People in homes with hard floors, rugs and pets want clean floors every day without doing the work. They need a robot vacuum cleaner and mop that finds its own way, even in the dark, keeps off stairs and leaves rugs dry. A brand selling online will offer it at a middle price. It must arrive working after parcel handling, and owners must be able to clear hair and change worn parts with at most a household screwdriver.

It backs onto an existing station. Measured from the robot's centre line and the floor, the station offers:
- two charging strips, 81 mm apart, 14 mm wide, 29 to 66 mm up, 20 V and 2 A, with an infrared beacon between them
- a water nozzle 68 mm to the robot's right, 57 mm up
- a suction mouth of 24 x 20 mm, 122 mm to the left, 41 mm up

| Target | Value |
|---|---|
| Yearly volume | 30,000 |
| Height | at most 110 mm |
| Circle needed to turn on the spot, soft sweeping parts aside | at most 410 mm |
| Mass | at most 4.5 kg |
| Power while cleaning | 65 W |
| Run time, quietest setting | 4 h |
| Sill crossed | 20 mm |
| Travel speed | at least 0.25 m/s |
| Suction, inlet sealed | at least 8 kPa |
| Dust held | at least 0.25 litre |
| Water held | at least 0.1 litre |
| Width wiped in one pass | at least 215 mm |
| Wet parts above the floor on rugs | at least 7 mm |
| Steady push on furniture | at most 8 N |
| Drop in its box | 0.8 m |
| Safety | IEC 60335-2-2 |

The designer's answer:

**What the floor asks of it**

I work with 4.0 kg, or 39 N. The hardest moment is a 20 mm sill. A wheel of 34 mm radius carrying half the weight needs 19.6 N x √(34² − 14²) mm = 0.61 N m to roll over the edge. On carpet I assume drag of 0.15 of the weight, which is 0.1 N m per wheel.

**Turning among chair legs, under a bed**

1. *A round body with its wheels on the centre line.* A D-shaped front reaches corners better. Inside a 410 mm circle, though, a front as deep as the half width limits both to 205/√2 = 145 mm, and the wheel housings alone reach 144.8 mm. The round body is 339 mm across its bumper rim. The mop pads set the turning circle: 2 x (√(62² + 108²) + 60) = 369 mm.

2. *A lidar turret on a 78 mm body.* Navigating by camera alone would save 20.5 mm of height but fails in the dark. With the turret the robot is 98.5 mm high. The turret slides back 1.5 mm against two springs of 1.1 N and trips a switch, so low furniture is felt before the robot wedges.

3. *Battery ahead, water behind.* The 0.42 kg pack lies in front of the axle and balances the pads and tank.

**Grip without lifting the mop**

4. *Each wheel's gearcase is its swing arm.* On a vertical slide the motor, gears and leads would all travel the full drop, on guides open to grit. The arm pivots about its motor, so the motor's leads hardly move. It drops 27°, which is 57.1 x sin 27° = 26 mm. A 14.6 N spring on a 32 mm horn gives 14.6 x 32/57.1 = 8.2 N at the tyre. A spring strong enough to lift the body off the arms' upper stops would take load off the pads.

5. *One 59:1 gear train serves wheels and pads.* The stages are 48/12, 50/13 and 46/12.
   - Wheels: a 4 W motor at 6,000 rpm gives 6.4 mN m. With 0.9 efficiency per stage that is 0.27 N m, against the 0.1 needed. The sill's 0.61 N m lies within the 0.8 N m short-time peak, which asks about three times the motor's rated torque.
   - Pads: 3 N x 0.6 friction x 42 mm mean radius = 0.08 N m, against 0.25 N m from a 6 W motor.
   - A 6800 ball bearing carries the overhung wheel: half the robot's weight puts 20 x 25.3/16.3 = 31 N on it, and the gear teeth up to 27 N more at peak torque.

**Scrubbing floors, keeping rugs dry**

6. *Two spinning pads of 120 mm.* A dragged cloth is cheaper but rubs only at travel speed, 0.3 m/s. At 160 rpm a pad's rim moves at 1.0 m/s. The axes are 124 mm apart, which leaves a 4 mm strip between the cloths.

7. *The pad motors also lift the pads.* A separate lift motor would need room between bin and tank, which the pad motors largely fill. Instead, a pin across each spindle rides in helical slots of 30 mm lead. In reverse, a wrap spring holds the spindle and 120° of turn raises the pad 10 mm. Driven forward, the pad floats on its spring.

8. *A tail roller 1.5 mm above the floor.* With a full tank the centre of mass is almost over the axle, so the robot can rock back. The roller stops it after 1.5/150 = 0.6°, and the lifted pads keep 10 − 1.7 = 8.3 mm.

**Getting dirt in and holding it**

9. *A floating roller.* Its frame pivots 45 mm ahead of the roller and moves 1.2 mm down and 3.9 mm up. A fixed roller would lose the floor at every dip. I allow 2.2 N of drag at 20 mm radius, or 0.044 N m. A 12 W motor through 6.2:1 gives about 0.06 N m. A rubber bellows joins the frame to the bin's well.

10. *Side brushes on bought 40:1 gearmotors.* Their 0.04 N m is 0.6 N at the 68 mm tip.

11. *A short air path.* Air goes from roller to bin, sponge, pleated filter of 120 x 41 mm, duct, a bought 45 W fan rated at 10 kPa, and the right grille. Foam gaskets seal the joints at bin and well. A rubber flap closes the bin's emptying hole until the station sucks it open.

**Touching furniture, sensing stairs**

12. *A bumper with 3 mm of travel on two steel leaves.* Each presses with 1.5 N at rest and about 4 N fully back. Vee slots turn a side knock into rearward motion, so one switch on each side is enough. Four cliff sensors watch for stairs ahead and at the sides. None looks astern, so keeping off stairs isn't met in reverse: rear sensors must be added, or backing kept to floor just crossed.

**Power, leads and hoses**

13. The bought pack is 14.4 V and 5.2 Ah, with its own protection board, behind a screwed door. The pack feeds everything through a slow 12 A fuse. Leads plug in along the main board's edges and run to the rear over the wheel housings or beside the bin's well, with slack at the arms and roller frame. Silicone hoses of 2.5 x 3.5 mm stretch over 3.3 mm spigots, so they need no clips.

**Making 30,000 a year**

- Shells, bin, tank and rigid ducts: injection moulded ABS, mostly about 2 to 3 mm thick and drafted. Slides core the grilles and ports.
- Wheel housings, arms, roller frame and mop gearcase: PA6-GF30, for stiffness at bearings and screws.
- Gears: moulded acetal and PA6 in alternation, so unlike plastics mesh. Motor pinions are hobbed brass.
- Tyres, roller fins and side brushes: moulded over their inserts.
- Leaves and contacts: stamped. Springs: coiled. Pad spindles: turned. Roller tube: sawn. Gaskets, felt and cloths: die cut.
- Bought: motors, fan, lidar, camera, pump, sensors, pack, bearings, pins and screws.

**Order of assembly**

1. Build wheel arms, roller frame, mop drive, tank, fan, bumper and upper shell as units.
2. Into the chassis go caster fork, sensors, wipers, clutch springs and brush gearmotors.
3. Lay in the wheel arms, screw the housings over them, then hook the springs. Add the roller frame.
4. Add mop drive, contacts, tank, pump, bin well, fan, ducts and bumper.
5. Fit front module and main board, plug the leads and close the upper shell.
6. From below: battery, door, caster wheel and tail roller on their axles, roller, guard, side brushes and pads. Last come bin and top cover.

**What the owner removes**

- By hand: top cover, bin and filter, the pads (held by magnets), and the roller behind two latches.
- With a screwdriver: caster wheel and tail roller (prised out), side brushes (one screw each), battery (four screws) and, with the robot opened, a drive wheel (ten more).

The caster wheel and tail roller come out downward, each with its axle pressed into it. An axle pressed into the caster's fork would have to leave sideways, and the well gives its 24 mm only 7 mm of room. Instead the axles snap into keyholes in the cheeks, with throats 0.2 mm narrower than the 3 mm axle. A slit frees the prong behind each axle, 4.6 mm deep, 9 mm long and 2.2 mm thick. It strains by 1.5 x 4.6 x 0.2/9² = 1.7% and presses with 2,200 x 2.2 x 4.6³ x 0.2/(4 x 9³) = 32 N. Over both cheeks, with friction, that makes a pull of about 45 N, which a screwdriver's blade gives as a lever. The fork's PA6 stands the strain. The tail roller's cheeks are ABS, for which cautious handbooks allow 1.8% once but about 1.1% repeatedly, so their throats must widen to 2.88 mm, for 1.0%.

**Check against the brief**

| Target | Verdict |
|---|---|
| Volume | met: moulds and dies suit 30,000 |
| Height | met: 98.5 mm of 110 |
| Turning circle | met: 369 mm of 410, over the pads |
| Mass | 4.0 kg estimated, to be weighed |
| Power | 14.4 V x 4.5 A = 65 W, to be tested |
| Run time | to be tested: 75 Wh over 4 h allows 18.7 W, to which the quiet fan and roller speeds must be set; at 65 W it lasts about 1.2 h |
| Sill | to be tested: the rim's edge is at 20.5 mm with a 28° ramp below; a smooth tyre would need friction of 31/14 = 2.2 at the sill's edge, so the 1.6 mm tread blocks must hook on, or grow |
| Speed | met by calculation: 84 rpm gives 0.30 m/s, over 0.25 |
| Suction | fan rated 10 kPa; at the inlet, to be tested |
| Dust | met, narrowly: 0.42 litre in all, but a little under 0.3 ahead of the filter, over 0.25 |
| Water | met: about 4,900 mm² x 27 mm = 0.13 litre, over 0.1 |
| Wiped width | met: 2 x 120 = 240 mm, over 215, with a 4 mm gap in the middle |
| Wet parts | met on a flat surface: 8.3 mm, over 7; deep pile to be tested |
| Push | to be tested: the leaves give 3 N at rest and about 8 N fully back, so the switches must trip before the end of travel |
| Drop, IEC 60335-2-2 | to be tested; the padded box isn't in the model yet |
| Station faces | met: contacts 81 mm apart, 14 mm wide, 29 to 66 mm up; valve 68 mm right, 57 mm up; duct mouth 24 x 20 mm, 122 mm left, 41 mm up |
| Owner's tools | met for roller, brushes, pads, filter and battery; met for a drive wheel too, but only with the robot opened: 4 door, 6 shell, 3 housing and 1 wheel screw, all cross-headed; met by calculation for the caster wheel, which a screwdriver prises out with its axle at about 45 N; open for the tail roller until its throats are widened |
| Middle price | not costed: parts, moulds and assembly must be priced before release |

Weak spots still open:
- The pads reach 17 mm beyond the rear wall's circle, so they can brush furniture in a turn. The controller must first find 185 mm clear all round, measured from the robot's centre.
- The tail roller will drag in deep pile. If that stops the robot, the roller must rise, to 2.6 mm at most, or lifted pads fall under 7 mm.
- A wheel that drops into a dip has only its spring and the arm's weight to give it grip. At full drop the spring gives about 4.7 N; whether that suffices must be worked out, and a stronger one weighed against the pads' load.

design.py (build123d, millimetres) builds the pieces and their assembly, and ends with product, the parts list, where each made piece names the folder of its shop programs. Part 1 of 4:

FILE: design.py
import math
from functools import cache

from build123d import *


# Round lidar robot vacuum and mop. x is the robot's right, y is forward, z = 0 is the floor.
# Shells and whatever is fixed to the chassis have the robot's centre as their origin.

# Mouldings and screws
WALL = 2
DRAFT = 0.75
PLAY = 0.2
BOSS_D, PILOT_D, CLEAR_D, PILOT_DEPTH = 6, 2.3, 3.3, 8.5  # ISO 7049 ST2.9
SMALL_BOSS_D, SMALL_PILOT_D, SMALL_CLEAR_D = 4.8, 1.7, 2.5  # ISO 7049 ST2.2

# Body
BODY_R = 167.5
HEIGHT = 98.5
COVER_Z = 78
DECK_Z = 74.5
SHELL_WALL = 3
DECK_UNDER = DECK_Z - SHELL_WALL
SKIRT_Z = 17.5  # lower edge of the rear wall
BELLY_Z, BELLY_R = 9, 140
FLOOR_Z = BELLY_Z + 3.5
LIP_R, LIP_Z = 159.5, SKIRT_Z + WALL  # the chassis' flat edge
SHELL_FRONT_R, SHELL_REAR_R = 161, 166.9  # at the deck
SHELL_DRAFT = 0.6
CREASE_AT, CREASE_ANGLE = (156, -11.6), 30
CREASE_FADE_R, CREASE_STEP = 84, 1.2
COVER_FRONT_R, COVER_WALL = 156.3, 3
PILLARS = [(97.3, 117.2), (152.3, -17.6), (99, -122.5)]  # right half
PILLAR_Z = 64
MAGNETS = [(78, 112), (112, -92)]  # right half
MAGNET_Z = 73.2
GRILLE_Z, GRILLE_PITCH, GRILLE_SLOTS, GRILLE_SLOT = 31, 3.9, 9, 2
GRILLE_GROOVE, GRILLE_OPEN = (-24, -78), (-34, -65)  # y from, to
SEAM_TURN = 61.5  # from dead astern to the fine seam behind each grille

# Bumper
BUMPER_TRAVEL, BUMPER_WALL = 3, 2.5
BUMPER_SWAY, BUMPER_SWAY_BACK = 2.2, 2.4  # a side knock moves it so far across and back, at 40 degrees
BUMPER_END_Y = -8
BUMPER_LIP_R = 164.1
SKIN_Z = 28.5
RIM_R, RIM_Z, RIM_RAMP_Z, RIM_FOOT_Z = 169.5, 24, 20.5, 18.6  # its underside is a ramp of 28 degrees for a step of 20
FRAME_TOP, FRAME_FOOT = (50.5, 66.5), 76.5  # half width and z of the front frame's top, half width of its foot
OPENING_TOP, OPENING_FOOT = (46, 61), (69, 29)
FRONT_SLOT = (41, 29.6, 60.4)  # half width, z from, to
SIDE_WINDOW, SIDE_BEZEL = (-2.5, 61, 38.5, 58.5), 2.6  # y from, to, z from, to
TAB_Z = LIP_Z + PLAY
PEGS, PEG_D = [(77, 134), (153.5, -2.5)], 5  # right half
FINGER_Y, FINGER_X, FINGER_TOP = 127.5, (70, 84), 34
LEAF_T, LEAF_W, LEAF_BEND_R, LEAF_ANGLE = 0.4, 7, 2.4, 6
LEAF_FOOT, LEAF_FOOT_W, LEAF_HOLES, LEAF_LENGTH = (29, 118.4, 22), 18, 6, 35
LEAF_SET = 5  # free, it stands so many degrees further out: 3 at the tip, which presses with 1.5 N

# Turret and keys
LIDAR_Y = 60
TURRET_R, TURRET_HOLE_R, TURRET_COLLAR_R = 36.5, 40.6, 38.3
TURRET_SLOT_Z, TURRET_SEAM_Z = 88, 93.6
TURRET_POSTS, TURRET_POST_W = (90, 210, 330), 7
LIDAR_Z, LIDAR_EAR_R, LIDAR_EARS, TURRET_EAR_T = 62, 43, (40, 140, 232, 308), 1.6
TURRET_TRAVEL, TURRET_LUG, TURRET_RIBS = 1.5, (50.5, -1), (66, 114)  # a knock slides the turret back; reach and rear face of its lugs
TURRET_SPRING = dict(wire=0.35, outer=5, active_coils=6, free_length=14, fitted_length=9)  # 1.1 N each
TURRET_SPRING_X, TURRET_SPRING_Z = 43, 68.5
KEY_W, KEY_L, KEY_TOP, KEY_Y = 8, 28, 77.7, (142.3, 112.9)
KEY_DEPTH = 7.5
KEY_BOARD, KEY_BOARD_Z, KEY_SCREW_X = (28, 48), 63.9, 9.5
KEY_BOARD_Y = sum(KEY_Y) / 2
CAMERA_Y, CAMERA_Z, CAMERA_PITCH = 161, 45, 10.5
CAMERA_EAR = (33, 142, 30)

# Reduction of 59 to 1 that wheels and pads share: module, pinion, wheel
STAGES = [(0.5, 12, 48), (0.6, 13, 50), (0.8, 12, 46)]
SHIFT = 0.35
BACKLASH = 0.05  # off each tooth
CENTRES = [m * (a + b) / 2 for m, a, b in STAGES]
LAYER_A, LAYER_B = (3.2, 9.2), (9.8, 14.4)  # from the motor's face
FIRST_WHEEL_Z, PINION_Z, PINION_W = 5.4, 4.8, 4.8
CASE_DEPTH, PIN_Z, PIN_D = 15, 0.9, 2
PIN_SEAT, PIN_REST = PIN_D - 0.02, PIN_D + 0.18  # a gear pin is pressed into one half of its case, and rests in the other
MOTOR_SCREW = 8.5
SHAFT_D, ROLLER_SHAFT_D, PINION_PRESS = 2, 2.3, 0.02  # motor shafts, and how tight their pinions sit

# Drive wheels
WHEEL_R, WHEEL_W, WHEEL_X = 34, 15, 113.5
HEXAGON_END = 10.4  # the wheel shaft ends 0.6 short of the hub's floor, which leaves room for its gate
HUB_R, TREAD, TREAD_BLOCKS, TREAD_FLANK = 30.4, 1.6, 20, 35
ARM = sum(CENTRES)  # pivot to axle
ARM_X, ARM_DROP = 123, 27
ARM_COVER_T, ARM_END_R = 2.5, 21.8
ARM_SCREWS = [(-5, 15.9), (-5, -15.9), (-ARM - 23.2, 0)]
SLEEVE_R, SLEEVE_L, TRUNNION_R = 14.4, 23, 4
HORN_Z, HORN_BACK, HORN_NOTCH, HORN_FRONT = 32, -2.5, 1.2, 7.3
DROP_PEG, DROP_PEG_D, DROP_PEG_L = (5, 26.5), 3.6, 6.5  # on the horn, ahead of and above the pivot; it meets the switch in the last 3 of the wheel's 26 of drop
HOUSING_X, HOUSING_Y = (101.8, 144.8), (-38.5, 75.5)
HOUSING_ROOF = WHEEL_R + ARM_END_R
HOUSING_EARS = [(96.5, -30), (150, -32), (112, 80.8)]
SPRING_X = ARM_X + CASE_DEPTH + ARM_COVER_T / 2
WHEEL_SPRING = dict(wire=0.9, outer=7.5, active_coils=47, free_length=54.5, fitted_length=83, initial_tension=2.5)  # lengths inside its eyes; 14.6 N, which is 8 N at the tyre and leaves the pads their load
SPRING_POST_D = 4.4

# Caster
CASTER_Y, CASTER_TRAIL, CASTER_R, CASTER_W = 136, 6, 11, 19
CASTER_WELL_R, CASTER_ROOF, CASTER_TOP = 20, 27, 37

# Tail roller: it catches the robot when a full tank rocks it back, so lifted pads stay 8 clear of the floor
TAIL_Y, TAIL_R, TAIL_Z, KEEL_Z = -150, 8, 9.5, 4.5

# Side brushes
BRUSH_AT, BRUSH_REACH, BRUSH_ANGLE = (104, 96), 68, 6
BRUSH_HUB_R, BRUSH_HUB_Z, BRUSH_DISH_Z = 10, (8.2, 15.5), 17
BRUSH_MOTOR_AT, BRUSH_EARS, BRUSH_EAR_Z = (-16, -9), [(-15, 11), (18, -9)], 28  # from the hub

# Roller
ROLLER_Y, ROLLER_R, ROLLER_X = 12, 20, (-78, 82)
ROLLER_TUBE_R, ROLLER_TUBE_WALL, ROLLER_FINS, ROLLER_TWIST = 10, 2, 6, 40
CHAMBER_R, CHAMBER_X, FRAME_FOOT_Z = 21.5, (-83, 88), 8
FLOAT_Y, FLOAT_X, FLOAT_DOWN, FLOAT_UP = 57, 28, 1.5, 5  # it swings so many degrees below and above a flat floor
NECK, NECK_Z = (-33, 33, -7, 11), 45.5
BOOT_T, BOOT_SLOPE = 0.8, 28  # wall and slope of the boot's fold
BOOT_LIP, BOOT_CUFF, BOOT_GRIP = 1, 4, 0.6  # wall of its spigot and shoulder, depth of its cuff, and how tight that sits on the neck
HOOK_X, HOOK_Z, GUARD_Z = 45, 10.2, 4
LATCH_X, LATCH_W, LATCH_ARM, LATCH_Y = 55, 10, 12, (37, 38.8)  # the guard's two pinch latches
GUARD_STOP_X, GUARD_STOP_W, GUARD_STOP_H, GUARD_STOP_PLAY = (27, 73), 14, 3.2, 0.1  # ribs on the guard, ahead of the hood
APRON_Y, APRON_T = (-15, 46.6), 1.6  # the frame's flange, which roofs the bay
BAY = (-99.6, 99.6, -17, 44)
ROLLER_STAGES = [(0.5, 16, 60), (0.8, 20, 33)]
ROLLER_LINE, ROLLER_CASE_DEPTH = 125, 13.5
ROLLER_CASE_SCREWS = [(26.5, 55), (26.5, 180)]  # radius, angle

# Pads
PAD_AT, PAD_R, PAD_LIFT, CLOTH_T = (62, -108), 60, 10, 4
PAD_RECESS, PAD_RECESS_Z = (126, -44), 20  # half width, front edge
REAR_FLOOR_Z = PAD_RECESS_Z + 3
MOP_TOP = REAR_FLOOR_Z + CASE_DEPTH + WALL  # the motors' faces
MOP_TRAIN = (205, 185, 100)  # from the pad to the second gear, first gear and motor
MOP_EARS, TRAY_SCREWS = [(85, -94), (48, -140.5)], [(42, -92), (-42, -92), (0, -118)]
SPINDLE_D, SPINDLE_Z, SPINDLE_PIN_Z, SPINDLE_HEX = 10, (7.5, 44), 41, 6.1
LIFT_LEAD, LIFT_TOP, LIFT_R = 30, 54, 8.4
PAD_PRESS = 1  # a driven pad can follow the floor this far down, and rises freely against its spring
LIFT_TURN, PRESS_TURN = 360 * PAD_LIFT / LIFT_LEAD, 360 * PAD_PRESS / LIFT_LEAD
PAD_SPRING = dict(wire=0.5, outer=8.4, active_coils=9, free_length=42, fitted_length=22)  # 2.5 N; with its weight, each pad presses with 3 N
# Wrap spring clutch, greased: the spindle slips forward in it with 20 N mm, and backward it holds 90 N mm at a friction of 0.12; the lift needs 31
CLUTCH_WIRE, CLUTCH_FREE_D, CLUTCH_TURNS, CLUTCH_PITCH, CLUTCH_Z = 0.8, 9.7, 2.25, 0.84, 22.3
CLUTCH_R, CLUTCH_LEG, CLUTCH_BEND_R, CLUTCH_TANG = (SPINDLE_D + CLUTCH_WIRE) / 2, 9.5, 1.2, 2
WIPER_D, WIPER_T, WIPER_Z = 16, 1, 19
NOZZLE_AT = (98.5, -109)

# Air, dust and water
WELL, WELL_R, WELL_WALL = (-78, 78, -83.5, 17), 5.5, 2.6  # inside, at the top
WELL_FLOOR, LEDGE_Y, LEDGE_Z = REAR_FLOOR_Z + WALL, -17.5, 55
WELL_SCREW = (50, -30)
BIN_GAP, BIN_STAND, BIN_WALL = 2.2, 0.6, 1.8  # the gap squeezes each side gasket by 27%
PORT_Y, PORT_W, GASKET_W, GASKET_T = -64, 24, 3, 3
THIN_GASKET_T, BEAD_W, BEAD_SINK = 2, 1, 0.6  # lid and inlet seal on a narrow bead, so they need little force
FAN_X, FAN_Z = 110.6, (24.4, 53.4)
EMPTYING_X, EMPTYING_Y, EMPTYING_Z = -122, -55, 29  # the duct turns aft here, to the station's mouth at the left flank
EMPTYING_EARS, EMPTYING_FLANGE = [(-141.5, -72), (-103.5, -73.5)], (-48, 28.5, 24, 58)  # turn from dead astern, half width, z from, to
EXHAUST, EXHAUST_T = (-67.5, -38.8, 28.3, 65), 1.5  # y from, to, z from, to
FAN_DUCT_H, EMPTYING_DUCT_H, DUCT_EAR = 17, 24, 19.5
FAN_EARS, FAN_EAR_Z = [(88, -42), (130, -92.5)], 32
TANK_R, TANK_FRONT, TANK_X, TANK_Z, TANK_WALL = 162.6, -122, 90, (MOP_TOP, 71.3), 1.6
TANK_EAR, TANK_OUTLET, OUTLET_Z, LEVEL_SENSOR_AT = (87, -114), (-77, -135), 35.4, (43, 57)
VALVE_X, VALVE_Y, VALVE_Z = 68, -143, 57  # in line with the station's nozzle
DRAIN_AT, OVERFLOW_Z = (VALVE_X, -141), 69  # the right drain takes the valve's drips, the left one the tank's overflow
HOSE_D, SPIGOT_D, SPIGOT_BORE, SPIGOT_L = 3.5, 3.3, 1.5, 5  # soft silicone hose 2.5 x 3.5; every spigot stretches it by 30%, so it needs no clip
PUMP_AT, PUMP_EARS, PUMP_EAR_Z = (-95, -85), [(8, 9.6), (-8, -9.6)], 31
SPEAKER_AT = (-148, -53, 46)

# Electrics
PACK, PACK_Z = (135, 38, 37), BELLY_Z + 3  # eight 18650 cells
POCKET, POCKET_Z = (-68, 68, 72.9, 111.7), 50
BLADES_X, BLADES_Z, BLADE_PITCH = (-62.5, -48.5), (32, 47), 2.5  # the pack's connector, in a notch of the pocket's rear wall
DOOR_SCREWS, DOOR_CUP_Z = [(54, 65), (54, 118.6)], 13.6
BOARD, BOARD_Z, BOARD_T = (-75, 75, 62, 128), 55.6, 1.6
BOARD_SCREWS = [(60, 82), (60, 109)]
CLIFFS, CLIFF_SIZE, CLIFF_Z = [(51, 139.5, -20), (149.8, 24.2, -90)], (17, 7), 24  # x, y, turn
CARPET_AT = (0, 57)
WALL_SENSOR_EARS, WALL_SENSOR_Z = [(150.5, 11), (150, 39)], 32
CONTACT_ANGLE, CONTACT_W, CONTACT_T, CONTACT_Z, CONTACT_SCREW_R = 14, 14, 0.5, (29, 66), 157
CONTACT_BED_R, RECEIVER_TOP = 166.6, 40
# The main board's sockets, one for each unit: place of the mouth, the way it looks, JST series, ways
SOCKETS = {name: (x, BOARD[2], 270, series, ways) for name, x, series, ways in (
    ("battery", sum(BLADES_X) / 2, "VH", 5), ("roller", -40, "XH", 2), ("carpet", -24, "GH", 3), ("turret", 8, "GH", 2), ("lidar", 18.5, "GH", 5), ("receiver", 29, "GH", 3), ("level", 38, "GH", 3), ("fan", 53, "XH", 6))}
SOCKETS.update({"pump": (BOARD[0], 70.8, 180, "PH", 3), "speaker": (BOARD[0], 80.4, 180, "GH", 4), "keys": (-36, BOARD[3], 90, "GH", 4),
                "dock": (BOARD[1], 70.8, 0, "XH", 2), "wall": (BOARD[1], 80.4, 0, "GH", 4), "camera": (35, BOARD[3], 90, "GH", 6)})
for _hand, _s in (("right", 1), ("left", -1)):
    SOCKETS.update({f"{_hand} {name}": (_s * BOARD[1], y, 90 - 90 * _s, series, ways) for name, y, series, ways in (("pad", 89, "PH", 2), ("wheel", 100.3, "PH", 6), ("drop", 111.7, "GH", 2), ("side cliff", 119.7, "GH", 3))})
    SOCKETS.update({f"{_hand} {name}": (_s * x, BOARD[3], 90, series, ways) for name, x, series, ways in (("front cliff", 46, "GH", 3), ("bump", 54.5, "GH", 2), ("brush", 62.5, "PH", 2))})
KEY_SOCKET_Y = 14
SWITCH_PINS, SWITCH_T, SWITCH_HINGE, SWITCH_REACH, SWITCH_LIFT = 6.5, 5.8, (-5.4, 5.3), 10.8, 12.5  # 13 x 6 lever microswitch
SWITCH_PEG_D, SWITCH_TIP = 1.9, 7.8  # from its holes to the tip of its free lever


# ---------------------------------------------------------------- sketches and features

def polar(r, angle, about=(0, 0)):
    return about[0] + r * math.cos(math.radians(angle)), about[1] + r * math.sin(math.radians(angle))


def tan(angle):
    return math.tan(math.radians(angle))


def both(points):
    """Places of the right half, and their mirror images."""
    return [(side * p[0], *p[1:]) for p in points for side in (1, -1)]


def outline(*corners):
    """A sketch through corners (x, y), or (x, y, radius) where they are rounded."""
    points = [Vector(c[0], c[1]) for c in corners]
    face = Face(Wire.make_polygon(points))
    if face.normal_at().Z < 0:
        face = Face(Wire.make_polygon(points[::-1]))
    for radius in {c[2] for c in corners if len(c) > 2 and c[2]}:
        spots = [p for p, c in zip(points, corners) if c[2:] == (radius,)]
        face = face.fillet_2d(radius, [v for v in face.vertices() if any((v.center() - p).length < 1e-6 for p in spots)])
    return face


def rect(x0, x1, y0, y1, r=0, grow=0):
    x0, x1, y0, y1 = min(x0, x1) - grow, max(x0, x1) + grow, min(y0, y1) - grow, max(y0, y1) + grow
    return outline((x0, y0, r), (x1, y0, r), (x1, y1, r), (x0, y1, r))


def disc(r, at=(0, 0)):
    return Face(Wire.make_circle(r, Plane((at[0], at[1], 0))))


def hexagon(flats):
    return outline(*[polar(flats / math.sqrt(3), 60 * k) for k in range(6)])


def hull(*circles, grow=0):
    """The sketch that a band takes round circles (x, y, r), given anticlockwise."""
    circles = [(x, y, r + grow) for x, y, r in circles]
    pairs = list(zip(circles, circles[1:] + circles[:1]))
    ways = [math.degrees(math.atan2(b[1] - a[1], b[0] - a[0]) - math.acos((a[2] - b[2]) / math.dist(a[:2], b[:2]))) for a, b in pairs]
    edges = []
    for (a, b), before, way in zip(pairs, ways[-1:] + ways[:-1], ways):
        edges.append(Edge.make_three_point_arc(*[polar(a[2], before + (way - before) % 360 * t, a) for t in (0, 0.5, 1)]))
        edges.append(Edge.make_line(polar(a[2], way, a), polar(b[2], way, b)))
    return Face(Wire(edges))


def one(sketch):
    """The single face of a combined sketch."""
    return sketch.faces()[0]


def profile(*corners):
    """A half section (radius, z) to revolve about z."""
    return Plane.XZ * outline(*corners)


def level(sketch, z):
    return Pos(0, 0, z) * sketch


def turned(*corners, at=(0, 0)):
    return Pos(at[0], at[1]) * Solid.revolve(profile(*corners), 360, Axis.Z)


def prism(sketch, z0, z1, draft=DRAFT):
    """The sketch extruded from z0, where it is true, to z1; it narrows by the draft on its way."""
    solid = Solid.extrude(level(one(sketch), z0), (0, 0, z1 - z0))
    if not draft:
        return solid
    sides = [f for f in solid.faces() if abs(f.normal_at().Z) < 0.5]
    return solid.draft(sides, Plane((0, 0, z0), z_dir=(0, 0, z1 - z0)), draft)


def post(d, z0, z1, at=(0, 0), draft=DRAFT):
    """A round boss or cored hole, d across at z0, narrowing toward z1."""
    return turned((0, z0), (d / 2, z0), (d / 2 - abs(z1 - z0) * tan(draft), z1), (0, z1), at=at)


def pin(d, z0, z1, at=(0, 0)):
    return Solid.make_cylinder(d / 2, abs(z1 - z0), Plane((at[0], at[1], min(z0, z1))))


def pilot(d, z0, z1, at=(0, 0)):
    """The cored hole in which a tapping screw forms its thread, entered at z0."""
    return post(d + 0.08, z0, z1, at, 0.55)


def block(x0, x1, y0, y1, z0, z1):
    return prism(rect(x0, x1, y0, y1), z0, z1, 0)


def boss(at, top, root, d=BOSS_D):
    """A screw boss, d across at its free end."""
    return post(d, top, root, at, -DRAFT)


def cut(*solids):
    add(list(solids), mode=Mode.SUBTRACT)


def flipped(solid):
    return solid.mirror(Plane.YZ)


ALONG_X = Plane.YZ  # sketch (y, z), extruded along x
ALONG_Y = Plane((0, 0, 0), x_dir=(-1, 0, 0), z_dir=(0, 1, 0))  # sketch (-x, z), extruded along y


def gear(module, teeth, shift=0):
    """Involute spur gear, 20 degrees, with a tooth on +x."""
    pitch = module * teeth / 2
    base, tip, root = pitch * math.cos(math.radians(20)), pitch + module * (1 + shift), pitch - module * (1.25 - shift)
    involute = lambda r: math.degrees(math.tan(a := math.acos(min(base / r, 1))) - a)
    half = lambda r: math.degrees((module * (math.pi / 2 + 2 * shift * tan(20)) - BACKLASH) / (2 * pitch)) + involute(pitch) - involute(r)
    start = base if base > root + 0.1 * module else root
    radii = [start + (tip - start) * t for t in (0, 0.15, 0.4, 0.7, 1)]
    edges = []
    for k in range(teeth):
        mid, step = 360 * k / teeth, 360 / teeth
        for side in (-1, 1):
            edges.append(Edge.make_spline([Vector(polar(r, mid + side * half(r))) for r in radii]))
            if start > root:
                edges.append(Edge.make_line(polar(root, mid + side * half(start)), polar(start, mid + side * half(start))))
        edges.append(Edge.make_three_point_arc(*[polar(tip, mid + t * half(tip)) for t in (-1, 0, 1)]))
        edges.append(Edge.make_three_point_arc(polar(root, mid + half(start)), polar(root, mid + step / 2), polar(root, mid + step - half(start))))
    return Face(Wire(edges))


def train(output, ways, stages):
    """Centres and turns of a reduction's gears in mesh, from the output back to the motor's pinion."""
    places = [(output, 0)]
    for way, (module, pinion, wheel) in zip(ways, stages[::-1]):
        at, turn = places[-1]
        places.append((polar(module * (pinion + wheel) / 2, way, at), way + 180 + 180 / pinion - (turn - way) * wheel / pinion))
    return places


# ---------------------------------------------------------------- chassis and shells

def behind_crease(grow=0):
    """All that lies behind the two slanting creases."""
    x, y = CREASE_AT[0], CREASE_AT[1] + grow / math.cos(math.radians(CREASE_ANGLE))
    return outline((0, y + x * tan(CREASE_ANGLE)), (-200, y - (200 - x) * tan(CREASE_ANGLE)), (-200, -200), (200, -200), (200, y - (200 - x) * tan(CREASE_ANGLE)))


def body_plan(front, rear, grow=0, corner=0):
    """The body seen from above: a smaller front inside the bumper, a larger rear behind the creases."""
    plan = one(disc(front + grow) + (disc(rear + grow) & behind_crease(grow)))
    tips = [v for v in plan.vertices() if abs(v.center().length - rear - grow) < 0.01 and v.Y > -40]
    return plan.fillet_2d(corner, tips) if corner else plan


def belly():
    """All that lies under the chassis' dished underside."""
    dish = turned((0, -5), (180, -5), (180, SKIRT_Z), (LIP_R, SKIRT_Z), (BELLY_R, BELLY_Z), (0, BELLY_Z))
    nose = turned((LIP_R, SKIRT_Z), (LIP_R + 2, RIM_FOOT_Z), (180, RIM_FOOT_Z), (180, SKIRT_Z))  # carries the bumper's ramp on
    return dish + (nose & block(-180, 180, BUMPER_END_Y, 180, 0, LIP_Z))


def housing_plan(grow=0):
    (x0, x1), (y0, y1) = HOUSING_X, HOUSING_Y
    r, corner = 4 + grow, 11 - 0.4 * grow
    return outline((x0 - grow, y0 - grow, r), (x1 + grow, y0 - grow, r), (x1 + grow, y1 - corner, r + 3), (x1 - corner, y1 + grow, r), (x0 - grow, y1 + grow, r))


def door_plan(grow=0):
    return one(rect(*POCKET, 4 + grow, 2.5 + grow) + [hull((x, y, 5), (x, y + math.copysign(8, 90 - y), 5), grow=grow) for x, y in both(DOOR_SCREWS)])


def underside_rooms(grow=0):
    """The chassis' hollows that open downward: pads, side brushes, caster, battery and its door, screw wells, finger scoops."""
    x, y = PAD_RECESS
    rooms = [prism(rect(-x, x, -190, y, 14 + grow, grow), PAD_RECESS_Z + grow * 1.5, 0, -2)]
    rooms += [turned((0, 0), (29.5 + grow, 0), (29.5 + grow, BELLY_Z - 0.5 + grow / 4), (17 + grow / 2, BRUSH_DISH_Z + grow), (0, BRUSH_DISH_Z + grow), at=p) for p in both([BRUSH_AT])]
    rooms += [post(2 * (CASTER_WELL_R + grow), CASTER_ROOF + grow, 0, (0, CASTER_Y), -1)]
    rooms += [prism(rect(*POCKET[:3], POCKET[3] - 0.3 * grow, 0.5 + grow, 1.3 * grow), POCKET_Z + 1.3 * grow, 0, -DRAFT)]
    rooms += [prism(door_plan(PLAY + grow), BELLY_Z + WALL + grow, 0, 0)]
    rooms += [post(9.6 + 2 * grow, DOOR_CUP_Z + grow, 0, p, -1) for p in both(DOOR_SCREWS)]
    rooms += [post(6.2 + 1.7 * grow, PILLAR_Z - WALL + grow, 0, p, -0.55) for p in both(PILLARS)]
    rooms += [prism(rect(x - 9, x + 9, BAY[3] - 8, BAY[3] + 12.4, 4 + grow, grow), KERB_Z - WALL + grow * 0.95, 0, -2) for x, in both([(LATCH_X,)])]
    return rooms


KERB_Z = ROLLER_R - 3 - (FLOAT_Y - BAY[3]) * tan(FLOAT_DOWN)


def bay_room():
    return prism(rect(*BAY, 2), KERB_Z, 0, -DRAFT)


def cliff_places():
    return [Pos(side * x, y) * Rot(0, 0, side * turn) for x, y, turn in CLIFFS for side in (1, -1)]


def cliff_plan(grow=0):
    return rect(-CLIFF_SIZE[0] / 2, CLIFF_SIZE[0] / 2, -CLIFF_SIZE[1] / 2, CLIFF_SIZE[1] / 2, 1.5 + grow, grow)


def rear_places():
    """The two charging contacts and the docking receiver between them; each looks along its own -y."""
    return [Rot(0, 0, a) for a in (CONTACT_ANGLE, -CONTACT_ANGLE, 0)]


def bumper_switch_at():
    return FINGER_X[1] - 6, FINGER_Y - 8.95, TAB_Z + 2


def shell_r(z):
    """The outside of the rear wall."""
    return SHELL_REAR_R + (DECK_Z - z) * tan(SHELL_DRAFT)


def pump_ears():
    return [(PUMP_AT[0] + x, PUMP_AT[1] + y) for x, y in PUMP_EARS]


def spigot(root, way, at=(0, 0)):
    """Takes a hose; it points up (1) or down (-1), and ends in a lead-in."""
    r = SPIGOT_D / 2
    return turned((0, root), (r + 0.05, root), (r, root + way * (SPIGOT_L - 0.8)), (r - 0.25, root + way * SPIGOT_L), (0, root + way * SPIGOT_L), at=at)


def tail_parts():
    """The tail roller's two cheeks, and the keel between the pads that leads a sill under it."""
    x, top = CASTER_W / 2 + 0.4, PAD_RECESS_Z + 1
    cheek = outline((TAIL_Y - 8, top), (TAIL_Y - 4, TAIL_Z - 4.5, 3), (TAIL_Y + 4, TAIL_Z - 4.5, 3), (TAIL_Y + 6, top))
    web = prism(rect(x, x + 2.2, TAIL_Y - 10, TAIL_Y + 10), KEEL_Z, top, -0.5) & (ALONG_X * prism(cheek, 0, 20, 0))
    y0, y1 = TAIL_Y + TAIL_R + 1.5, PAD_RECESS[1] + 1.5
    keel = prism(rect(-0.9, 0.9, y0 - 5, y1 + 5), KEEL_Z - 1, top, -0.5) & (ALONG_X * prism(outline((y0, top), (y0 + 0.5, KEEL_Z, 1), (y1, BELLY_Z + 0.1), (y1, top)), -5, 5, 0))
    return [web, flipped(web), keel]


def clutch_seat():
    """Under the right pad's drive: spindle hole, pocket for wiper and clutch, and the slot and hole for the clutch's leg."""
    r, top = WIPER_D / 2, REAR_FLOOR_Z + 1
    seat = [turned((0, 15), (5.3, 15), (5.3, WIPER_Z), (r + 0.05, WIPER_Z), (r + 0.15, top), (0, top)), pin(CLUTCH_WIRE + 0.3, WIPER_Z, top, (CLUTCH_R, CLUTCH_LEG)),
            block(CLUTCH_R - 0.7, CLUTCH_R + 0.7, 0, CLUTCH_LEG + 0.7, CLUTCH_Z - CLUTCH_BEND_R + 0.1, top)]
    return [Pos(*PAD_AT) * room for room in seat]


def chassis_bosses():
    """Place and height of each ST2.9 boss that stands on the chassis."""
    bosses = [(p, WHEEL_R) for p in both(HOUSING_EARS)]
    bosses += [(p, BRUSH_EAR_Z) for p in both([(BRUSH_AT[0] + x, BRUSH_AT[1] + y) for x, y in BRUSH_EARS])]
    bosses += [(p, MOP_TOP - 2 * WALL) for p in both(MOP_EARS)]
    bosses += [(p, TANK_Z[0]) for p in both([TANK_EAR])]
    bosses += [(p, WELL_FLOOR - 5) for p in both([WELL_SCREW])]
    bosses += [(p, CAMERA_EAR[2]) for p in both([CAMERA_EAR[:2]])]
    bosses += [(p, FAN_EAR_Z) for p in FAN_EARS]
    bosses += [(p, WALL_SENSOR_Z) for p in WALL_SENSOR_EARS]
    bosses += [(p, PUMP_EAR_Z) for p in pump_ears()]
    return bosses


def chassis_small_bosses():
    """The same for ST2.2."""
    bosses = [(p, ROLLER_R) for p in both([(FLOAT_X + 8, FLOAT_Y + s * 7) for s in (1, -1)])]
    bosses += [(p, LEAF_FOOT[2]) for p in both([(LEAF_FOOT[0] + LEAF_HOLES, LEAF_FOOT[1])])]
    bosses += [(p, EMPTYING_Z) for p in EMPTYING_EARS]
    bosses += [(polar(CONTACT_SCREW_R, a - 90), CONTACT_Z[0]) for a in (CONTACT_ANGLE, -CONTACT_ANGLE)]
    bosses += [((0, 7 - CONTACT_SCREW_R), CONTACT_Z[0])]
    return bosses


def floor_under(at):
    """Height of the chassis' upper face at a place."""
    r, from_brush = math.hypot(*at[:2]), math.dist((abs(at[0]), at[1]), BRUSH_AT)
    if abs(at[0]) < PAD_RECESS[0] + 4 and at[1] < PAD_RECESS[1] + 4:
        return REAR_FLOOR_Z
    dish = FLOOR_Z + max(r - BELLY_R, 0) * (SKIRT_Z - BELLY_Z) / (LIP_R - BELLY_R)
    return BRUSH_DISH_Z + WALL if from_brush < 31 else dish


@cache
def make_chassis():
    flare = (DECK_Z - LIP_Z) * tan(SHELL_DRAFT)
    plan = one(body_plan(SHELL_FRONT_R + flare, SHELL_REAR_R + flare, -SHELL_WALL - PLAY) + (disc(SHELL_FRONT_R + flare) & rect(-200, 200, BUMPER_END_Y - 4, 200)))
    sx, sy, sz = bumper_switch_at()
    with BuildPart() as chassis:
        revolve(profile((0, BELLY_Z), (BELLY_R, BELLY_Z), (LIP_R, SKIRT_Z), (170, SKIRT_Z), (170, LIP_Z), (LIP_R - 1.2, LIP_Z), (BELLY_R, FLOOR_Z), (0, FLOOR_Z)), Axis.Z)
        add(underside_rooms(WALL))
        add(prism(plan, 0, HEIGHT, 0), mode=Mode.INTERSECT)
        # wheel boxes up to the pivots, kerb round the roller bay (the frame's lower stop), saddles for the roller frame
        box = prism(housing_plan(), WHEEL_R, 0, -0.5)
        add([box, flipped(box), prism(rect(*BAY, 4, WALL + 0.6), KERB_Z, 0, -DRAFT)])
        add(prism(rect(BAY[0] - 3, BAY[1] + 3, BAY[2] - 2.3, BAY[2] - 0.6), REAR_FLOOR_Z - 0.4, 0, -DRAFT))  # shuts the bay up to the bin's well
        add([prism(rect(x - 2, x + 2, FLOAT_Y - 7, FLOAT_Y + 7), ROLLER_R, 0, -DRAFT) for x, in both([(FLOAT_X + 8,)])])
        # stiffening ribs
        ribs = [(x, APRON_Y[1] + 1, POCKET[2] - 1) for x in (18, 70)] + [(x, PAD_RECESS[1] + 1, BAY[2] - 1) for x in (12, 34, 66, 86)] + [(x, POCKET[3] + 1, 150) for x in (27,)]
        add([prism(rect(x - 0.8, x + 0.8, y0, y1), 19, 0, -DRAFT) for x, y0, y1 in both(ribs)])
        add(prism(rect(-11, 11, POCKET[3] + 1, CASTER_Y - 18), CASTER_ROOF + 1, 0, -DRAFT))  # ties the caster's well to the battery pocket
        # bosses, pegs and seats
        add([boss(p, z, 0) for p, z in chassis_bosses()] + [boss(p, z, 0, SMALL_BOSS_D) for p, z in chassis_small_bosses()])
        add([boss(p, DOOR_CUP_Z + PILOT_DEPTH + 1.5, 0) for p in both(DOOR_SCREWS)] + [boss(p, BOARD_Z, POCKET_Z, SMALL_BOSS_D + 0.6) for p in both(BOARD_SCREWS)])
        add([boss(p, TAB_Z + 3, 0, PEG_D) for p in both(PEGS)])
        add([boss(p, LEAF_FOOT[2], 0, 3.6) for p in both([(LEAF_FOOT[0] - LEAF_HOLES, LEAF_FOOT[1])])] + [pin(2, 20, LEAF_FOOT[2] + 1.5, p) for p in both([(LEAF_FOOT[0] - LEAF_HOLES, LEAF_FOOT[1])])])
        switch_pins = both([(sx + s * SWITCH_PINS / 2, sy) for s in (1, -1)])
        add([boss(p, sz, 0, 3.8) for p in switch_pins] + [pin(SWITCH_PEG_D, 20, sz + 5, p) for p in switch_pins])
        add([place * prism(cliff_plan(1.8), CLIFF_Z, 0, -DRAFT) for place in cliff_places()])
        add([boss((0, CASTER_Y), CASTER_TOP, CASTER_ROOF, 10), boss(CARPET_AT, 21, 0, 16)])
        add([spigot(REAR_FLOOR_Z, 1, p) for p in both([NOZZLE_AT])] + [boss(p, TANK_Z[0] - 1, 20, 11.6) for p in both([DRAIN_AT])])
        # speaker holder, a fork behind the left grille
        x, y, z = SPEAKER_AT
        add([prism(rect(x - 2.4, x - 0.2, y - 10, y + 10), z - 10.5, 0, -0.5), prism(rect(x + 5.2, x + 7.4, y - 10, y + 10), z + 4, 0, -0.5)])
        add([prism(rect(x - 1, x + 6, y + s * 8 - 0.8, y + s * 8 + 0.8), z - math.sqrt(14**2 - 7.2**2), 0, -0.5) for s in (1, -1)])
        # tongues that close the rear wall's notches under the contacts, the receiver and the emptying port
        add([place * prism(rect(-CONTACT_W / 2, CONTACT_W / 2, -163.2, 0.1 - CONTACT_BED_R), CONTACT_Z[0], PAD_RECESS_Z, -0.5) for place in rear_places()])
        turn, half, z, _ = EMPTYING_FLANGE
        add(turned((163.2, SKIRT_Z), (shell_r(z) - 0.05, SKIRT_Z), (shell_r(z) - 0.2, z - PLAY), (163.3, z - PLAY)) & (Rot(0, 0, turn) * prism(rect(-half, half, -180, -150), SKIRT_Z, z)))
        cut(belly(), *underside_rooms())
        cup = Pos(*PAD_AT) * prism(hull((0, 0, WIPER_D / 2 + 2), (CLUTCH_R, CLUTCH_LEG, 2.4)), PAD_RECESS_Z, WIPER_Z - 1, 10)
        add([cup, flipped(cup), post(8, CASTER_ROOF, CASTER_ROOF - 0.8, (0, CASTER_Y)), *tail_parts()])
        add([post(5.4, POCKET_Z, POCKET_Z - 1, p) for p in both(BOARD_SCREWS)])  # keeps the board's screws off the pack
        cut(*chassis_openings())
        # half bearings for the wheel arms and the roller frame
        saddles = [ALONG_X * pin(2 * SLEEVE_R + 0.3, HOUSING_X[0] - 2, HOUSING_X[0] + 4, (ARM, WHEEL_R)), ALONG_X * pin(2 * TRUNNION_R + 0.3, HOUSING_X[1] - 4, HOUSING_X[1] + 2, (ARM, WHEEL_R)),
                   ALONG_X * pin(6.3, FLOAT_X + 4, FLOAT_X + 12, (FLOAT_Y, ROLLER_R))]
        cut(*saddles, *map(flipped, saddles))
        cut(*[pilot(PILOT_D, z, floor_under(p) - 0.6, p) for p, z in chassis_bosses()], *[pilot(SMALL_PILOT_D, z, floor_under(p) - 0.6, p) for p, z in chassis_small_bosses()])
        cut(*door_pilots(), *[pilot(SMALL_PILOT_D, BOARD_Z, POCKET_Z + 0.1, p) for p in both(BOARD_SCREWS)])
        cut(*[pin(CLEAR_D, 50, 70, p) for p in both(PILLARS)], *[pin(SPIGOT_BORE, 15, 35, p) for p in both([NOZZLE_AT])], pin(5.15, 20, 40, (0, CASTER_Y)), *axle_seats((TAIL_Y, TAIL_Z)))
    return chassis.part


def door_pilots():
    return [pilot(PILOT_D, DOOR_CUP_Z - 1, DOOR_CUP_Z + PILOT_DEPTH, p) for p in both(DOOR_SCREWS)]


def chassis_openings():
    """Wheel wells, roller bay, shaft holes, sensor pockets, drains and the notch for the pack's connector."""
    well = prism(housing_plan(-WALL), WHEEL_R + 1, 0, -0.5)
    rooms = [well, flipped(well), bay_room()]
    rooms += [pin(11, 10, 22, p) for p in both([BRUSH_AT])]
    rooms += [*clutch_seat(), *map(flipped, clutch_seat())]
    rooms += [place * prism(cliff_plan(), CLIFF_Z, 0, 0.5) for place in cliff_places()]
    rooms += [post(12, 21, 0, CARPET_AT, 0.5), *[post(9, TANK_Z[0] - 1, 15, p) for p in both([DRAIN_AT])]]
    rooms += [prism(rect(*BLADES_X, POCKET[2] - 4, POCKET[2] + 0.8), BLADES_Z[0], POCKET_Z + 3, -2)]
    return rooms


def make_battery_door():
    with BuildPart() as door:
        extrude(level(door_plan(), BELLY_Z), amount=WALL, dir=(0, 0, 1))
        add([boss(p, DOOR_CUP_Z, BELLY_Z + 1, 9.2) for p in both(DOOR_SCREWS)])
        add([block(x - 0.7, x + 0.7, POCKET[2] + 1, POCKET[3] - 1, BELLY_Z + 1, PACK_Z) for x in (-50, -17, 17, 50)])  # the pack lies on these
        cut(*[post(6.2, BELLY_Z, DOOR_CUP_Z - WALL, p) for p in both(DOOR_SCREWS)], *[pin(CLEAR_D, 0, 20, p) for p in both(DOOR_SCREWS)])
    return door.part


def shell_body(inset=0):
    return prism(body_plan(SHELL_FRONT_R, SHELL_REAR_R, -inset, 4.5 - inset), DECK_Z - inset, SKIRT_Z - inset, -SHELL_DRAFT)


def grille_cuts():
    """Nine louvres in the right wall: long grooves, open in their middles."""
    cuts = []
    for k in range(GRILLE_SLOTS):
        z0 = GRILLE_Z + k * GRILLE_PITCH - GRILLE_SLOT / 2
        z1 = z0 + GRILLE_SLOT
        groove = turned((SHELL_REAR_R - 0.5, z0 + 0.05), (175, z0 - 0.3), (175, z1 + 0.3), (SHELL_REAR_R - 0.5, z1 - 0.05)) & block(0, 180, *GRILLE_GROOVE, 0, 80)
        cuts += [groove, block(145, 180, *GRILLE_OPEN, z0 + 0.2, z1 - 0.2)]
    return cuts


def shell_notches():
    """Notches in the shell's lower edge: front module, wall sensor, bumper tabs, contacts, receiver and emptying port."""
    notch = lambda half, top: outline((-half - 0.05 * (top - 10), 10), (half + 0.05 * (top - 10), 10), (half, top, 1), (-half, top, 1))
    cuts = [ALONG_Y * prism(outline((-79, 10), (79, 10), (76, 28), (52, 66, 4), (-52, 66, 4), (-76, 28)), 130, 175, 0)]
    cuts += [Pos(0, 26) * (ALONG_X * prism(notch(13, 57), 150, 175, 0))]
    cuts += [block(s * 67, s * 88, 128, 175, 10, TAB_Z + WALL + PLAY) for s in (1, -1)] + [block(s * 150, s * 175, BUMPER_END_Y - 4, 7, 10, TAB_Z + WALL + PLAY) for s in (1, -1)]
    tops = (CONTACT_Z[0] + 1.5, CONTACT_Z[0] + 1.5, RECEIVER_TOP + 0.5)  # the wall backs the contacts' faces
    cuts += [place * (ALONG_Y * prism(notch(CONTACT_W / 2 + PLAY, top), -175, -160, 0)) for place, top in zip(rear_places(), tops)]
    turn, half, _, top = EMPTYING_FLANGE
    return cuts + [Rot(0, 0, turn) * prism(rect(-half - 0.45, half + 0.45, -180, -150), 10, top + PLAY)]


def rear_cuts(reach=175):
    """The beds that the two contacts lie in, and the refill port"""
    x, y = polar(CONTACT_BED_R, CONTACT_ANGLE - 90)
    half = CONTACT_W / 2 + PLAY
    bed = block(x - half, x + half, -reach, -150, CONTACT_Z[0], CONTACT_Z[1] + 0.4) - rear_places()[0] * block(-20, 20, -CONTACT_BED_R, -140, 0, 80)
    return [bed, flipped(bed), ALONG_Y * pin(9, -reach, VALVE_Y, (-VALVE_X, VALVE_Z))]


def grille_seam():
    """A fine vee, down the whole wall behind the right grille."""
    vee = outline((0, 0.25 - shell_r(0)), (-0.5, -0.25 - shell_r(0)), (0.5, -0.25 - shell_r(0)))
    return Rot(0, 0, SEAM_TURN) * Solid.extrude(vee, (0, COVER_Z * tan(SHELL_DRAFT), COVER_Z))


def turret_switch_at():
    """Under the deck, with the tip of its lever behind the turret's right lug."""
    return TURRET_LUG[0] + 3.1, LIDAR_Y + TURRET_LUG[1] - SWITCH_TIP - 0.15, DECK_UNDER - SWITCH_T


def turret_spring_y():
    return LIDAR_Y + TURRET_LUG[1] - TURRET_SPRING["fitted_length"]


def lidar_ears():
    return [polar(LIDAR_EAR_R, a, (0, LIDAR_Y)) for a in LIDAR_EARS]

@cache
def make_upper_shell():
    with BuildPart() as shell:
        add(shell_body())
        cut(shell_body(SHELL_WALL), block(-180, 180, BUMPER_END_Y - 4.2, 180, 0, LIP_Z))
        # lip round the bin well, ribs, bosses and magnet cups under the deck
        gaps = [block(70, 90, PORT_Y - 17, PORT_Y + 17, 60, 80), block(-6, 6, WELL[2] - 10, WELL[2], 60, 80), block(-15, 15, WELL[3], WELL[3] + 10, 60, 80)]  # for the fan's duct, the mark of the well's gate and the turret
        add(prism(rect(*WELL, WELL_R + WELL_WALL + 1.8, WELL_WALL + 1.8), DECK_UNDER + 1, DECK_UNDER - 2.5) - gaps)
        ribs = [block(x - 0.7, x + 0.7, y0, y1, DECK_UNDER - 2.3, DECK_UNDER + 1) for x, y0, y1 in both([(20, 96, 158), (48, 64, 152), (68, 19.5, 144), (100, 62, 124), (122, 42, 102)])]
        ribs += [block(s * x0, s * x1, y - 0.7, y + 0.7, DECK_UNDER - 2.3, DECK_UNDER + 1) for x0, x1, y in ((48, 146, 64), (48, 128, 96), (20, 98, 126), (68, 100, 40), (68, 116, 110)) for s in (1, -1)]
        add(ribs)
        add([boss(p, PILLAR_Z, DECK_UNDER + 1) for p in both(PILLARS)] + [boss(p, LIDAR_Z + WALL, DECK_UNDER + 1) for p in lidar_ears()])
        # cradles for the turret's springs, and pegs for its switch
        x, y, half, foot = TURRET_SPRING_X, turret_spring_y(), TURRET_SPRING["outer"] / 2 + PLAY, LIDAR_Z + WALL + TURRET_EAR_T + 0.3
        cradle = prism(rect(x - half - 1.2, x + half + 1.2, y - 1.4, y + 7) - rect(x - half, x + half, y, y + 10), DECK_UNDER, foot, 0.5)
        sx, sy, sz = turret_switch_at()
        add([cradle, flipped(cradle)] + [pin(SWITCH_PEG_D, sz + 0.8, DECK_UNDER, (sx + s * SWITCH_PINS / 2, sy)) for s in (1, -1)])
        add([boss((s * KEY_SCREW_X, KEY_BOARD_Y), KEY_BOARD_Z + BOARD_T, DECK_UNDER + 1, SMALL_BOSS_D) for s in (1, -1)])
        add([turned((0, MAGNET_Z - 3.4), (4.6, MAGNET_Z - 3.4), (6.4, DECK_UNDER), (0, DECK_UNDER), at=p) for p in both(MAGNETS)])
        cut(*[pin(9.2, MAGNET_Z, DECK_Z, p) for p in both(MAGNETS)], *[pin(6.1, MAGNET_Z - 2, DECK_Z, p) for p in both(MAGNETS)])
        cut(prism(rect(*WELL, WELL_R + WELL_WALL + PLAY, WELL_WALL + PLAY), DECK_UNDER, 60, 0), prism(rect(*WELL, WELL_R), 60, 80, 0))
        cut(prism(hull((0, LIDAR_Y, TURRET_COLLAR_R), (0, LIDAR_Y - TURRET_TRAVEL, TURRET_COLLAR_R), grow=0.4), 60, 80, 0))
        cut(block(-KEY_W / 2 - PLAY, KEY_W / 2 + PLAY, LIDAR_Y, KEY_Y[0] + KEY_L / 2 + PLAY, 70, 80))
        cut(*[pin(PILOT_D, PILLAR_Z, PILLAR_Z + PILOT_DEPTH, p) for p in both(PILLARS)], *[pin(PILOT_D, 60, DECK_UNDER + 0.5, p) for p in lidar_ears()])
        cut(*[pin(SMALL_PILOT_D, 60, DECK_UNDER, (s * KEY_SCREW_X, KEY_BOARD_Y)) for s in (1, -1)])
        cut(*shell_notches(), *rear_cuts())
        cut(*grille_cuts(), *map(flipped, grille_cuts()), grille_seam(), flipped(grille_seam()))
    return shell.part


def cover_body(inset=0):
    """The cover's bulk: flat behind the creases, falling gently toward the rim ahead of them."""
    top = COVER_Z - inset
    bulk = prism(body_plan(COVER_FRONT_R, BODY_R, -inset * 0.8, 5 - inset * 0.8), DECK_Z - inset, top, 1)
    fall = CREASE_STEP * (180 - CREASE_FADE_R) / (COVER_FRONT_R - CREASE_FADE_R)
    ahead = turned((CREASE_FADE_R - 6, top + 0.1), (180, top - fall), (180, top + 1), (CREASE_FADE_R - 6, top + 1))
    return bulk - (ahead - prism(behind_crease(1.8 - inset * 0.8), top - 3, top + 2, 35))


@cache
def make_top_cover():
    with BuildPart() as cover:
        add(cover_body())
        cut(cover_body(COVER_WALL))
        add([boss(p, MAGNET_Z, DECK_Z + 2, 8.7) for p in both(MAGNETS)])  # lugs that carry the magnets and locate the cover
        cut(*[pin(6.1, 70, MAGNET_Z + 2, p) for p in both(MAGNETS)])
        cut(pin(2 * TURRET_HOLE_R, 70, 80, (0, LIDAR_Y)), block(-KEY_W / 2 - PLAY, KEY_W / 2 + PLAY, LIDAR_Y, 170, 70, 80))
    return cover.part


def make_turret_cage():
    foot = LIDAR_Z + WALL
    with BuildPart() as cage:
        revolve(profile((TURRET_R + 0.65, foot), (TURRET_COLLAR_R + 0.2, foot), (TURRET_COLLAR_R, COVER_Z - 0.6), (TURRET_R + 0.5, COVER_Z - 0.6)), Axis.Z)
        revolve(profile((TURRET_R - 2, TURRET_SLOT_Z), (TURRET_R, TURRET_SLOT_Z), (TURRET_R - 0.06, TURRET_SEAM_Z - 0.3), (TURRET_R - 0.35, TURRET_SEAM_Z), (TURRET_R - 1.9, TURRET_SEAM_Z)), Axis.Z)
        ring = turned((TURRET_R - 1.8, DECK_Z), (TURRET_R + 1, DECK_Z), (TURRET_R + 1, COVER_Z - 0.6), (TURRET_R + 0.5, COVER_Z - 0.6), (TURRET_R, TURRET_SLOT_Z), (TURRET_R - 2, TURRET_SLOT_Z))
        w = TURRET_POST_W / 2
        web = outline((-w + 0.2, 70), (w - 0.2, 70), (w, TURRET_SLOT_Z - 0.01, 2), (w + 4, TURRET_SLOT_Z - 0.01), (w + 4, 90), (-w - 4, 90), (-w - 4, TURRET_SLOT_Z - 0.01), (-w, TURRET_SLOT_Z - 0.01, 2))
        add([Rot(0, 0, a) * (ring & (ALONG_X * prism(web, 0, 50, 0))) for a in TURRET_POSTS])
        # it lies on the lidar's arms, under the deck, and its slotted ears slide on the lidar's four bosses
        for a in LIDAR_EARS:
            x, y = polar(LIDAR_EAR_R, a)
            slot = [(x, y + 0.15, BOSS_D / 2 + 0.17), (x, y + TURRET_TRAVEL - 0.15, BOSS_D / 2 + 0.17)]
            ear = hull(*slot, grow=1.6) + hull((x, y + TURRET_TRAVEL / 2, 4.6), (*polar(TURRET_R, a), 6))
            extrude(level(one(ear - disc(TURRET_R + 1.2) - hull(*slot)), foot), amount=TURRET_EAR_T, dir=(0, 0, 1))
        add([Rot(0, 0, a) * prism(rect(TURRET_R + 1.2, TURRET_R + 5.5, -0.8, 0.8), foot, DECK_UNDER - PLAY) for a in TURRET_RIBS])
        # lugs for the springs and the switch, each with a shelf that shuts its spring in
        reach, y = TURRET_LUG
        lug = prism(rect(TURRET_R + 1.2, reach, y, y + WALL), foot, DECK_UNDER - PLAY, 0.5)
        shelf = prism(rect(30, TURRET_SPRING_X + 2.5, y - TURRET_SPRING["fitted_length"], y + 1) - disc(TURRET_R + 1.2), foot, foot + TURRET_EAR_T, 0)
        add([lug, flipped(lug), shelf, flipped(shelf)])
        cut(turret_notch())
    return cage.part


def turret_notch():
    """In the collar's foot, over the main board's roller socket"""
    return prism(rect(-42, -32, 1.3, 15), LIDAR_Z + 1, LIDAR_Z + WALL + 0.8, 2)


def make_turret_cap():
    r, dish = TURRET_R, 26.5
    with BuildPart() as cap:
        revolve(profile((0, HEIGHT - 0.6), (dish - 6, HEIGHT - 0.6), (dish, HEIGHT), (r - 0.08, HEIGHT, 0.6), (r, TURRET_SEAM_Z + 0.3), (r - 0.3, TURRET_SEAM_Z), (r - 1.97, TURRET_SEAM_Z), (r - 2.02, TURRET_SEAM_Z - 1.5),
                        (r - 3.1, TURRET_SEAM_Z - 1.5), (r - 3.2, HEIGHT - WALL, 0.8), (dish, HEIGHT - WALL), (dish - 6, HEIGHT - WALL - 0.6), (0, HEIGHT - WALL - 0.6)), Axis.Z)
        with Locations((0, -11.7, HEIGHT)):
            Hole(0.6, 4)  # microphone hole
    return cap.part


def make_turret_spring():
    return make_spring(TURRET_SPRING)


def make_key():
    """Its origin is the middle of its top."""
    seat = KEY_BOARD_Z + BOARD_T + 7.3 - KEY_TOP
    with BuildPart() as key:
        add(prism(rect(-KEY_W / 2, KEY_W / 2, -KEY_L / 2, KEY_L / 2, 0.5), -KEY_DEPTH, 0))
        chamfer(key.faces().sort_by(Axis.Z)[-1].edges(), 0.3)
        add(prism(rect(-KEY_W / 2 - 1.2, KEY_W / 2 + 1.2, 2 - KEY_L / 2, KEY_L / 2 - 2, 0.5), -KEY_DEPTH, DECK_UNDER - PLAY - KEY_TOP))  # flange that keeps it under the deck
        cut(prism(rect(-KEY_W / 2, KEY_W / 2, -KEY_L / 2, KEY_L / 2, 0.3, -1.2), -KEY_DEPTH, -1.5))
        add(prism(rect(-2.3, 2.3, -2.3, 2.3, 0.5), seat - 1.8, -1, -DRAFT))
        cut(block(-1.18, 1.18, -1.18, 1.18, seat - 2, seat), pin(1.8, seat, -1.5))  # takes the 2.4 square head of a tactile switch
    return key.part


# ---------------------------------------------------------------- bumper

def skin_r(z):
    return BODY_R + (52 - z) * tan(SHELL_DRAFT)


def frame_shape():
    """The dark band and front frame as seen from ahead."""
    (x, z), foot = FRAME_TOP, FRAME_FOOT
    return ALONG_Y * prism(outline((-180, 10), (180, 10), (180, SKIN_Z), (foot, SKIN_Z, 9), (x, z, 11), (-x, z, 11), (-foot, SKIN_Z, 9), (-180, SKIN_Z)), -20, 180, 0)


def opening_plan(grow=0):
    (x1, z1), (x0, z0) = OPENING_TOP, OPENING_FOOT
    return outline((-x0 - 1.9 * grow, z0 - grow, 2), (x0 + 1.9 * grow, z0 - grow, 2), (x1 + 0.5 * grow, z1 + grow, 8), (-x1 - 0.5 * grow, z1 + grow, 8))


def bumper_arc(z):
    """Ends the bumper just behind the axle, with draft both ways from z."""
    return ALONG_X * prism(outline((BUMPER_END_Y, z), (BUMPER_END_Y + 0.01 * (90 - z), 90), (180, 90), (180, 0), (BUMPER_END_Y + 0.01 * z, 0)), -180, 180, 0)


def skin_layer(outer, inner):
    """A layer that follows the bumper's face, between two depths under it."""
    return turned((skin_r(20) - outer, 20), (skin_r(72) - outer, 72), (skin_r(72) - inner, 72), (skin_r(20) - inner, 20))


def side_recess_plan():
    y0, y1, z0, z1 = SIDE_WINDOW
    return rect(y0 - 20, y1 + 5, z0 - 4, z1 + 3.5, 6)


@cache
def make_bumper():
    with BuildPart() as bumper:
        revolve(profile((skin_r(RIM_Z), RIM_Z), (skin_r(75.5), 75.5), (BUMPER_LIP_R + 1, COVER_Z), (BUMPER_LIP_R, COVER_Z), (BUMPER_LIP_R, COVER_Z - 1.5), (skin_r(75) - BUMPER_WALL, 75, 1), (skin_r(RIM_Z) - BUMPER_WALL, RIM_Z)), Axis.Z)
        add(bumper_arc(TAB_Z), mode=Mode.INTERSECT)
        cut(frame_shape())
        cut(skin_layer(-2, 0.8) & (ALONG_X * prism(side_recess_plan(), 140, 180, 0)), ALONG_X * prism(rect(*SIDE_WINDOW, 3), 140, 180, 0))
    return bumper.part


def frame_inner_r(z):
    return skin_r(SKIN_Z) - 2.9 + (z - SKIN_Z) * tan(0.85)


@cache
def make_bumper_rim():
    top, tongue = FRAME_TOP[1] + 1, skin_r(SKIN_Z) - BUMPER_WALL - 0.05
    with BuildPart() as rim:
        revolve(profile((RIM_R, RIM_RAMP_Z), (RIM_R - 0.1, RIM_Z - 0.5), (RIM_R - 0.6, RIM_Z), (skin_r(RIM_Z) - 0.4, RIM_Z), (skin_r(top) - 0.4, top), (frame_inner_r(top), top),
                        (frame_inner_r(TAB_Z), TAB_Z), (frame_inner_r(TAB_Z) + 1.1, TAB_Z), (frame_inner_r(TAB_Z) + 1.2, RIM_FOOT_Z)), Axis.Z)
        add(frame_shape(), mode=Mode.INTERSECT)
        add(turned((frame_inner_r(SKIN_Z) - 0.8, TAB_Z), (tongue + 0.12, TAB_Z), (tongue - 0.05, SKIN_Z + 2), (frame_inner_r(SKIN_Z) - 0.62, SKIN_Z + 2)) - block(-105, 105, 0, 180, 0, 80))  # locates the skin
        add(bumper_arc(TAB_Z), mode=Mode.INTERSECT)
        cut(ALONG_Y * prism(opening_plan(), 140, 180, 0))
        # slotted tabs that ride on the chassis' pegs, with fingers for the springs and switches
        (fx, fy), (ex, ey) = PEGS
        front = prism(rect(*FINGER_X, FINGER_Y, 170) & disc(166), TAB_Z, TAB_Z + WALL, 0) + prism(rect(*FINGER_X, FINGER_Y, FINGER_Y + 2.2), TAB_Z + 1, FINGER_TOP, 0.5)
        end = prism(rect(ex - 6, 170, BUMPER_END_Y + 0.5, 6, 1) & disc(166), TAB_Z, TAB_Z + WALL, 0)
        add([front, flipped(front), end, flipped(end)])
        r = PEG_D / 2 + 0.04
        for x, y, travel in both([(fx, fy, BUMPER_TRAVEL), (ex, ey, BUMPER_TRAVEL + 0.5)]):  # vee slots centre it, and turn a side knock rearward; the front pegs are the stops
            flank = [(PLAY, 0), (BUMPER_SWAY, BUMPER_SWAY_BACK), (BUMPER_SWAY, travel)]
            cut(prism(hull(*[(x + u, y + v, r) for u, v in flank], *[(x - u, y + v, r) for u, v in flank[::-1]]), 10, TAB_Z + WALL, 0))
    return rim.part


def make_front_window():
    half, z0, z1 = FRONT_SLOT
    with BuildPart() as pane:
        revolve(profile((frame_inner_r(24), 24), (frame_inner_r(68), 68), (frame_inner_r(68) - 1.5, 68), (frame_inner_r(24) - 1.5, 24)), Axis.Z)
        extrude(ALONG_Y * opening_plan(2.5), amount=180, mode=Mode.INTERSECT)
        extrude(ALONG_Y * rect(-half, half, z0, z1, 1), amount=180, mode=Mode.SUBTRACT)
    return pane.part


def make_side_window():
    with BuildPart() as pane:
        add(skin_layer(BUMPER_WALL, BUMPER_WALL + 1) & (ALONG_X * prism(rect(*SIDE_WINDOW, 5, 2), 140, 180, 0)))
        add(skin_layer(1.1, BUMPER_WALL + 0.5) & (ALONG_X * prism(rect(*SIDE_WINDOW, 2.9, -0.1), 140, 180, 0)))
        cut(skin_layer(0, 2) & (ALONG_X * prism(rect(*SIDE_WINDOW, 1, -SIDE_BEZEL), 140, 180, 0)))  # the pane lies sunk in its bezel
    return pane.part


def leaf_points():
    """Seen from above: where the leaf's light bend starts, and that bend's centre."""
    start = (LEAF_FOOT_W / 2 + 2, FINGER_Y + 0.1 - LEAF_FOOT[1] - LEAF_LENGTH * math.sin(math.radians(LEAF_ANGLE)))
    centre = (start[0], start[1] + LEAF_BEND_R)
    return start, centre


@cache
def make_right_bumper_leaf():
    """Its origin is the middle of its foot's underside."""
    (x, y), centre = leaf_points()
    t, r, half = LEAF_T, LEAF_BEND_R, LEAF_FOOT_W / 2
    z0 = t + r + 1.5
    with BuildPart() as leaf:
        foot = outline((-3.5, 0), (y, 0, r + t), (y, z0 + LEAF_W), (y - t, z0 + LEAF_W), (y - t, t, r), (-3.5, t))
        extrude(ALONG_X.offset(-half) * foot, amount=LEAF_FOOT_W, dir=(1, 0, 0))
        corner = lambda radius: (x + radius * tan(LEAF_ANGLE / 2), centre[1] - radius, radius)
        tip = lambda radius: polar(LEAF_LENGTH, LEAF_ANGLE, polar(radius, LEAF_ANGLE - 90, centre))
        extrude(level(outline((0, y), corner(r), tip(r), tip(r + t), corner(r + t), (0, y - t)), z0), amount=LEAF_W, dir=(0, 0, 1))
        cut(pin(SMALL_CLEAR_D, -1, 1, (LEAF_HOLES, 0)), pin(2.2, -1, 1, (-LEAF_HOLES, 0)))
    return leaf.part


def make_left_bumper_leaf():
    with BuildPart() as leaf:
        add(make_right_bumper_leaf())
        mirror(about=Plane.YZ, mode=Mode.REPLACE)
    return leaf.part
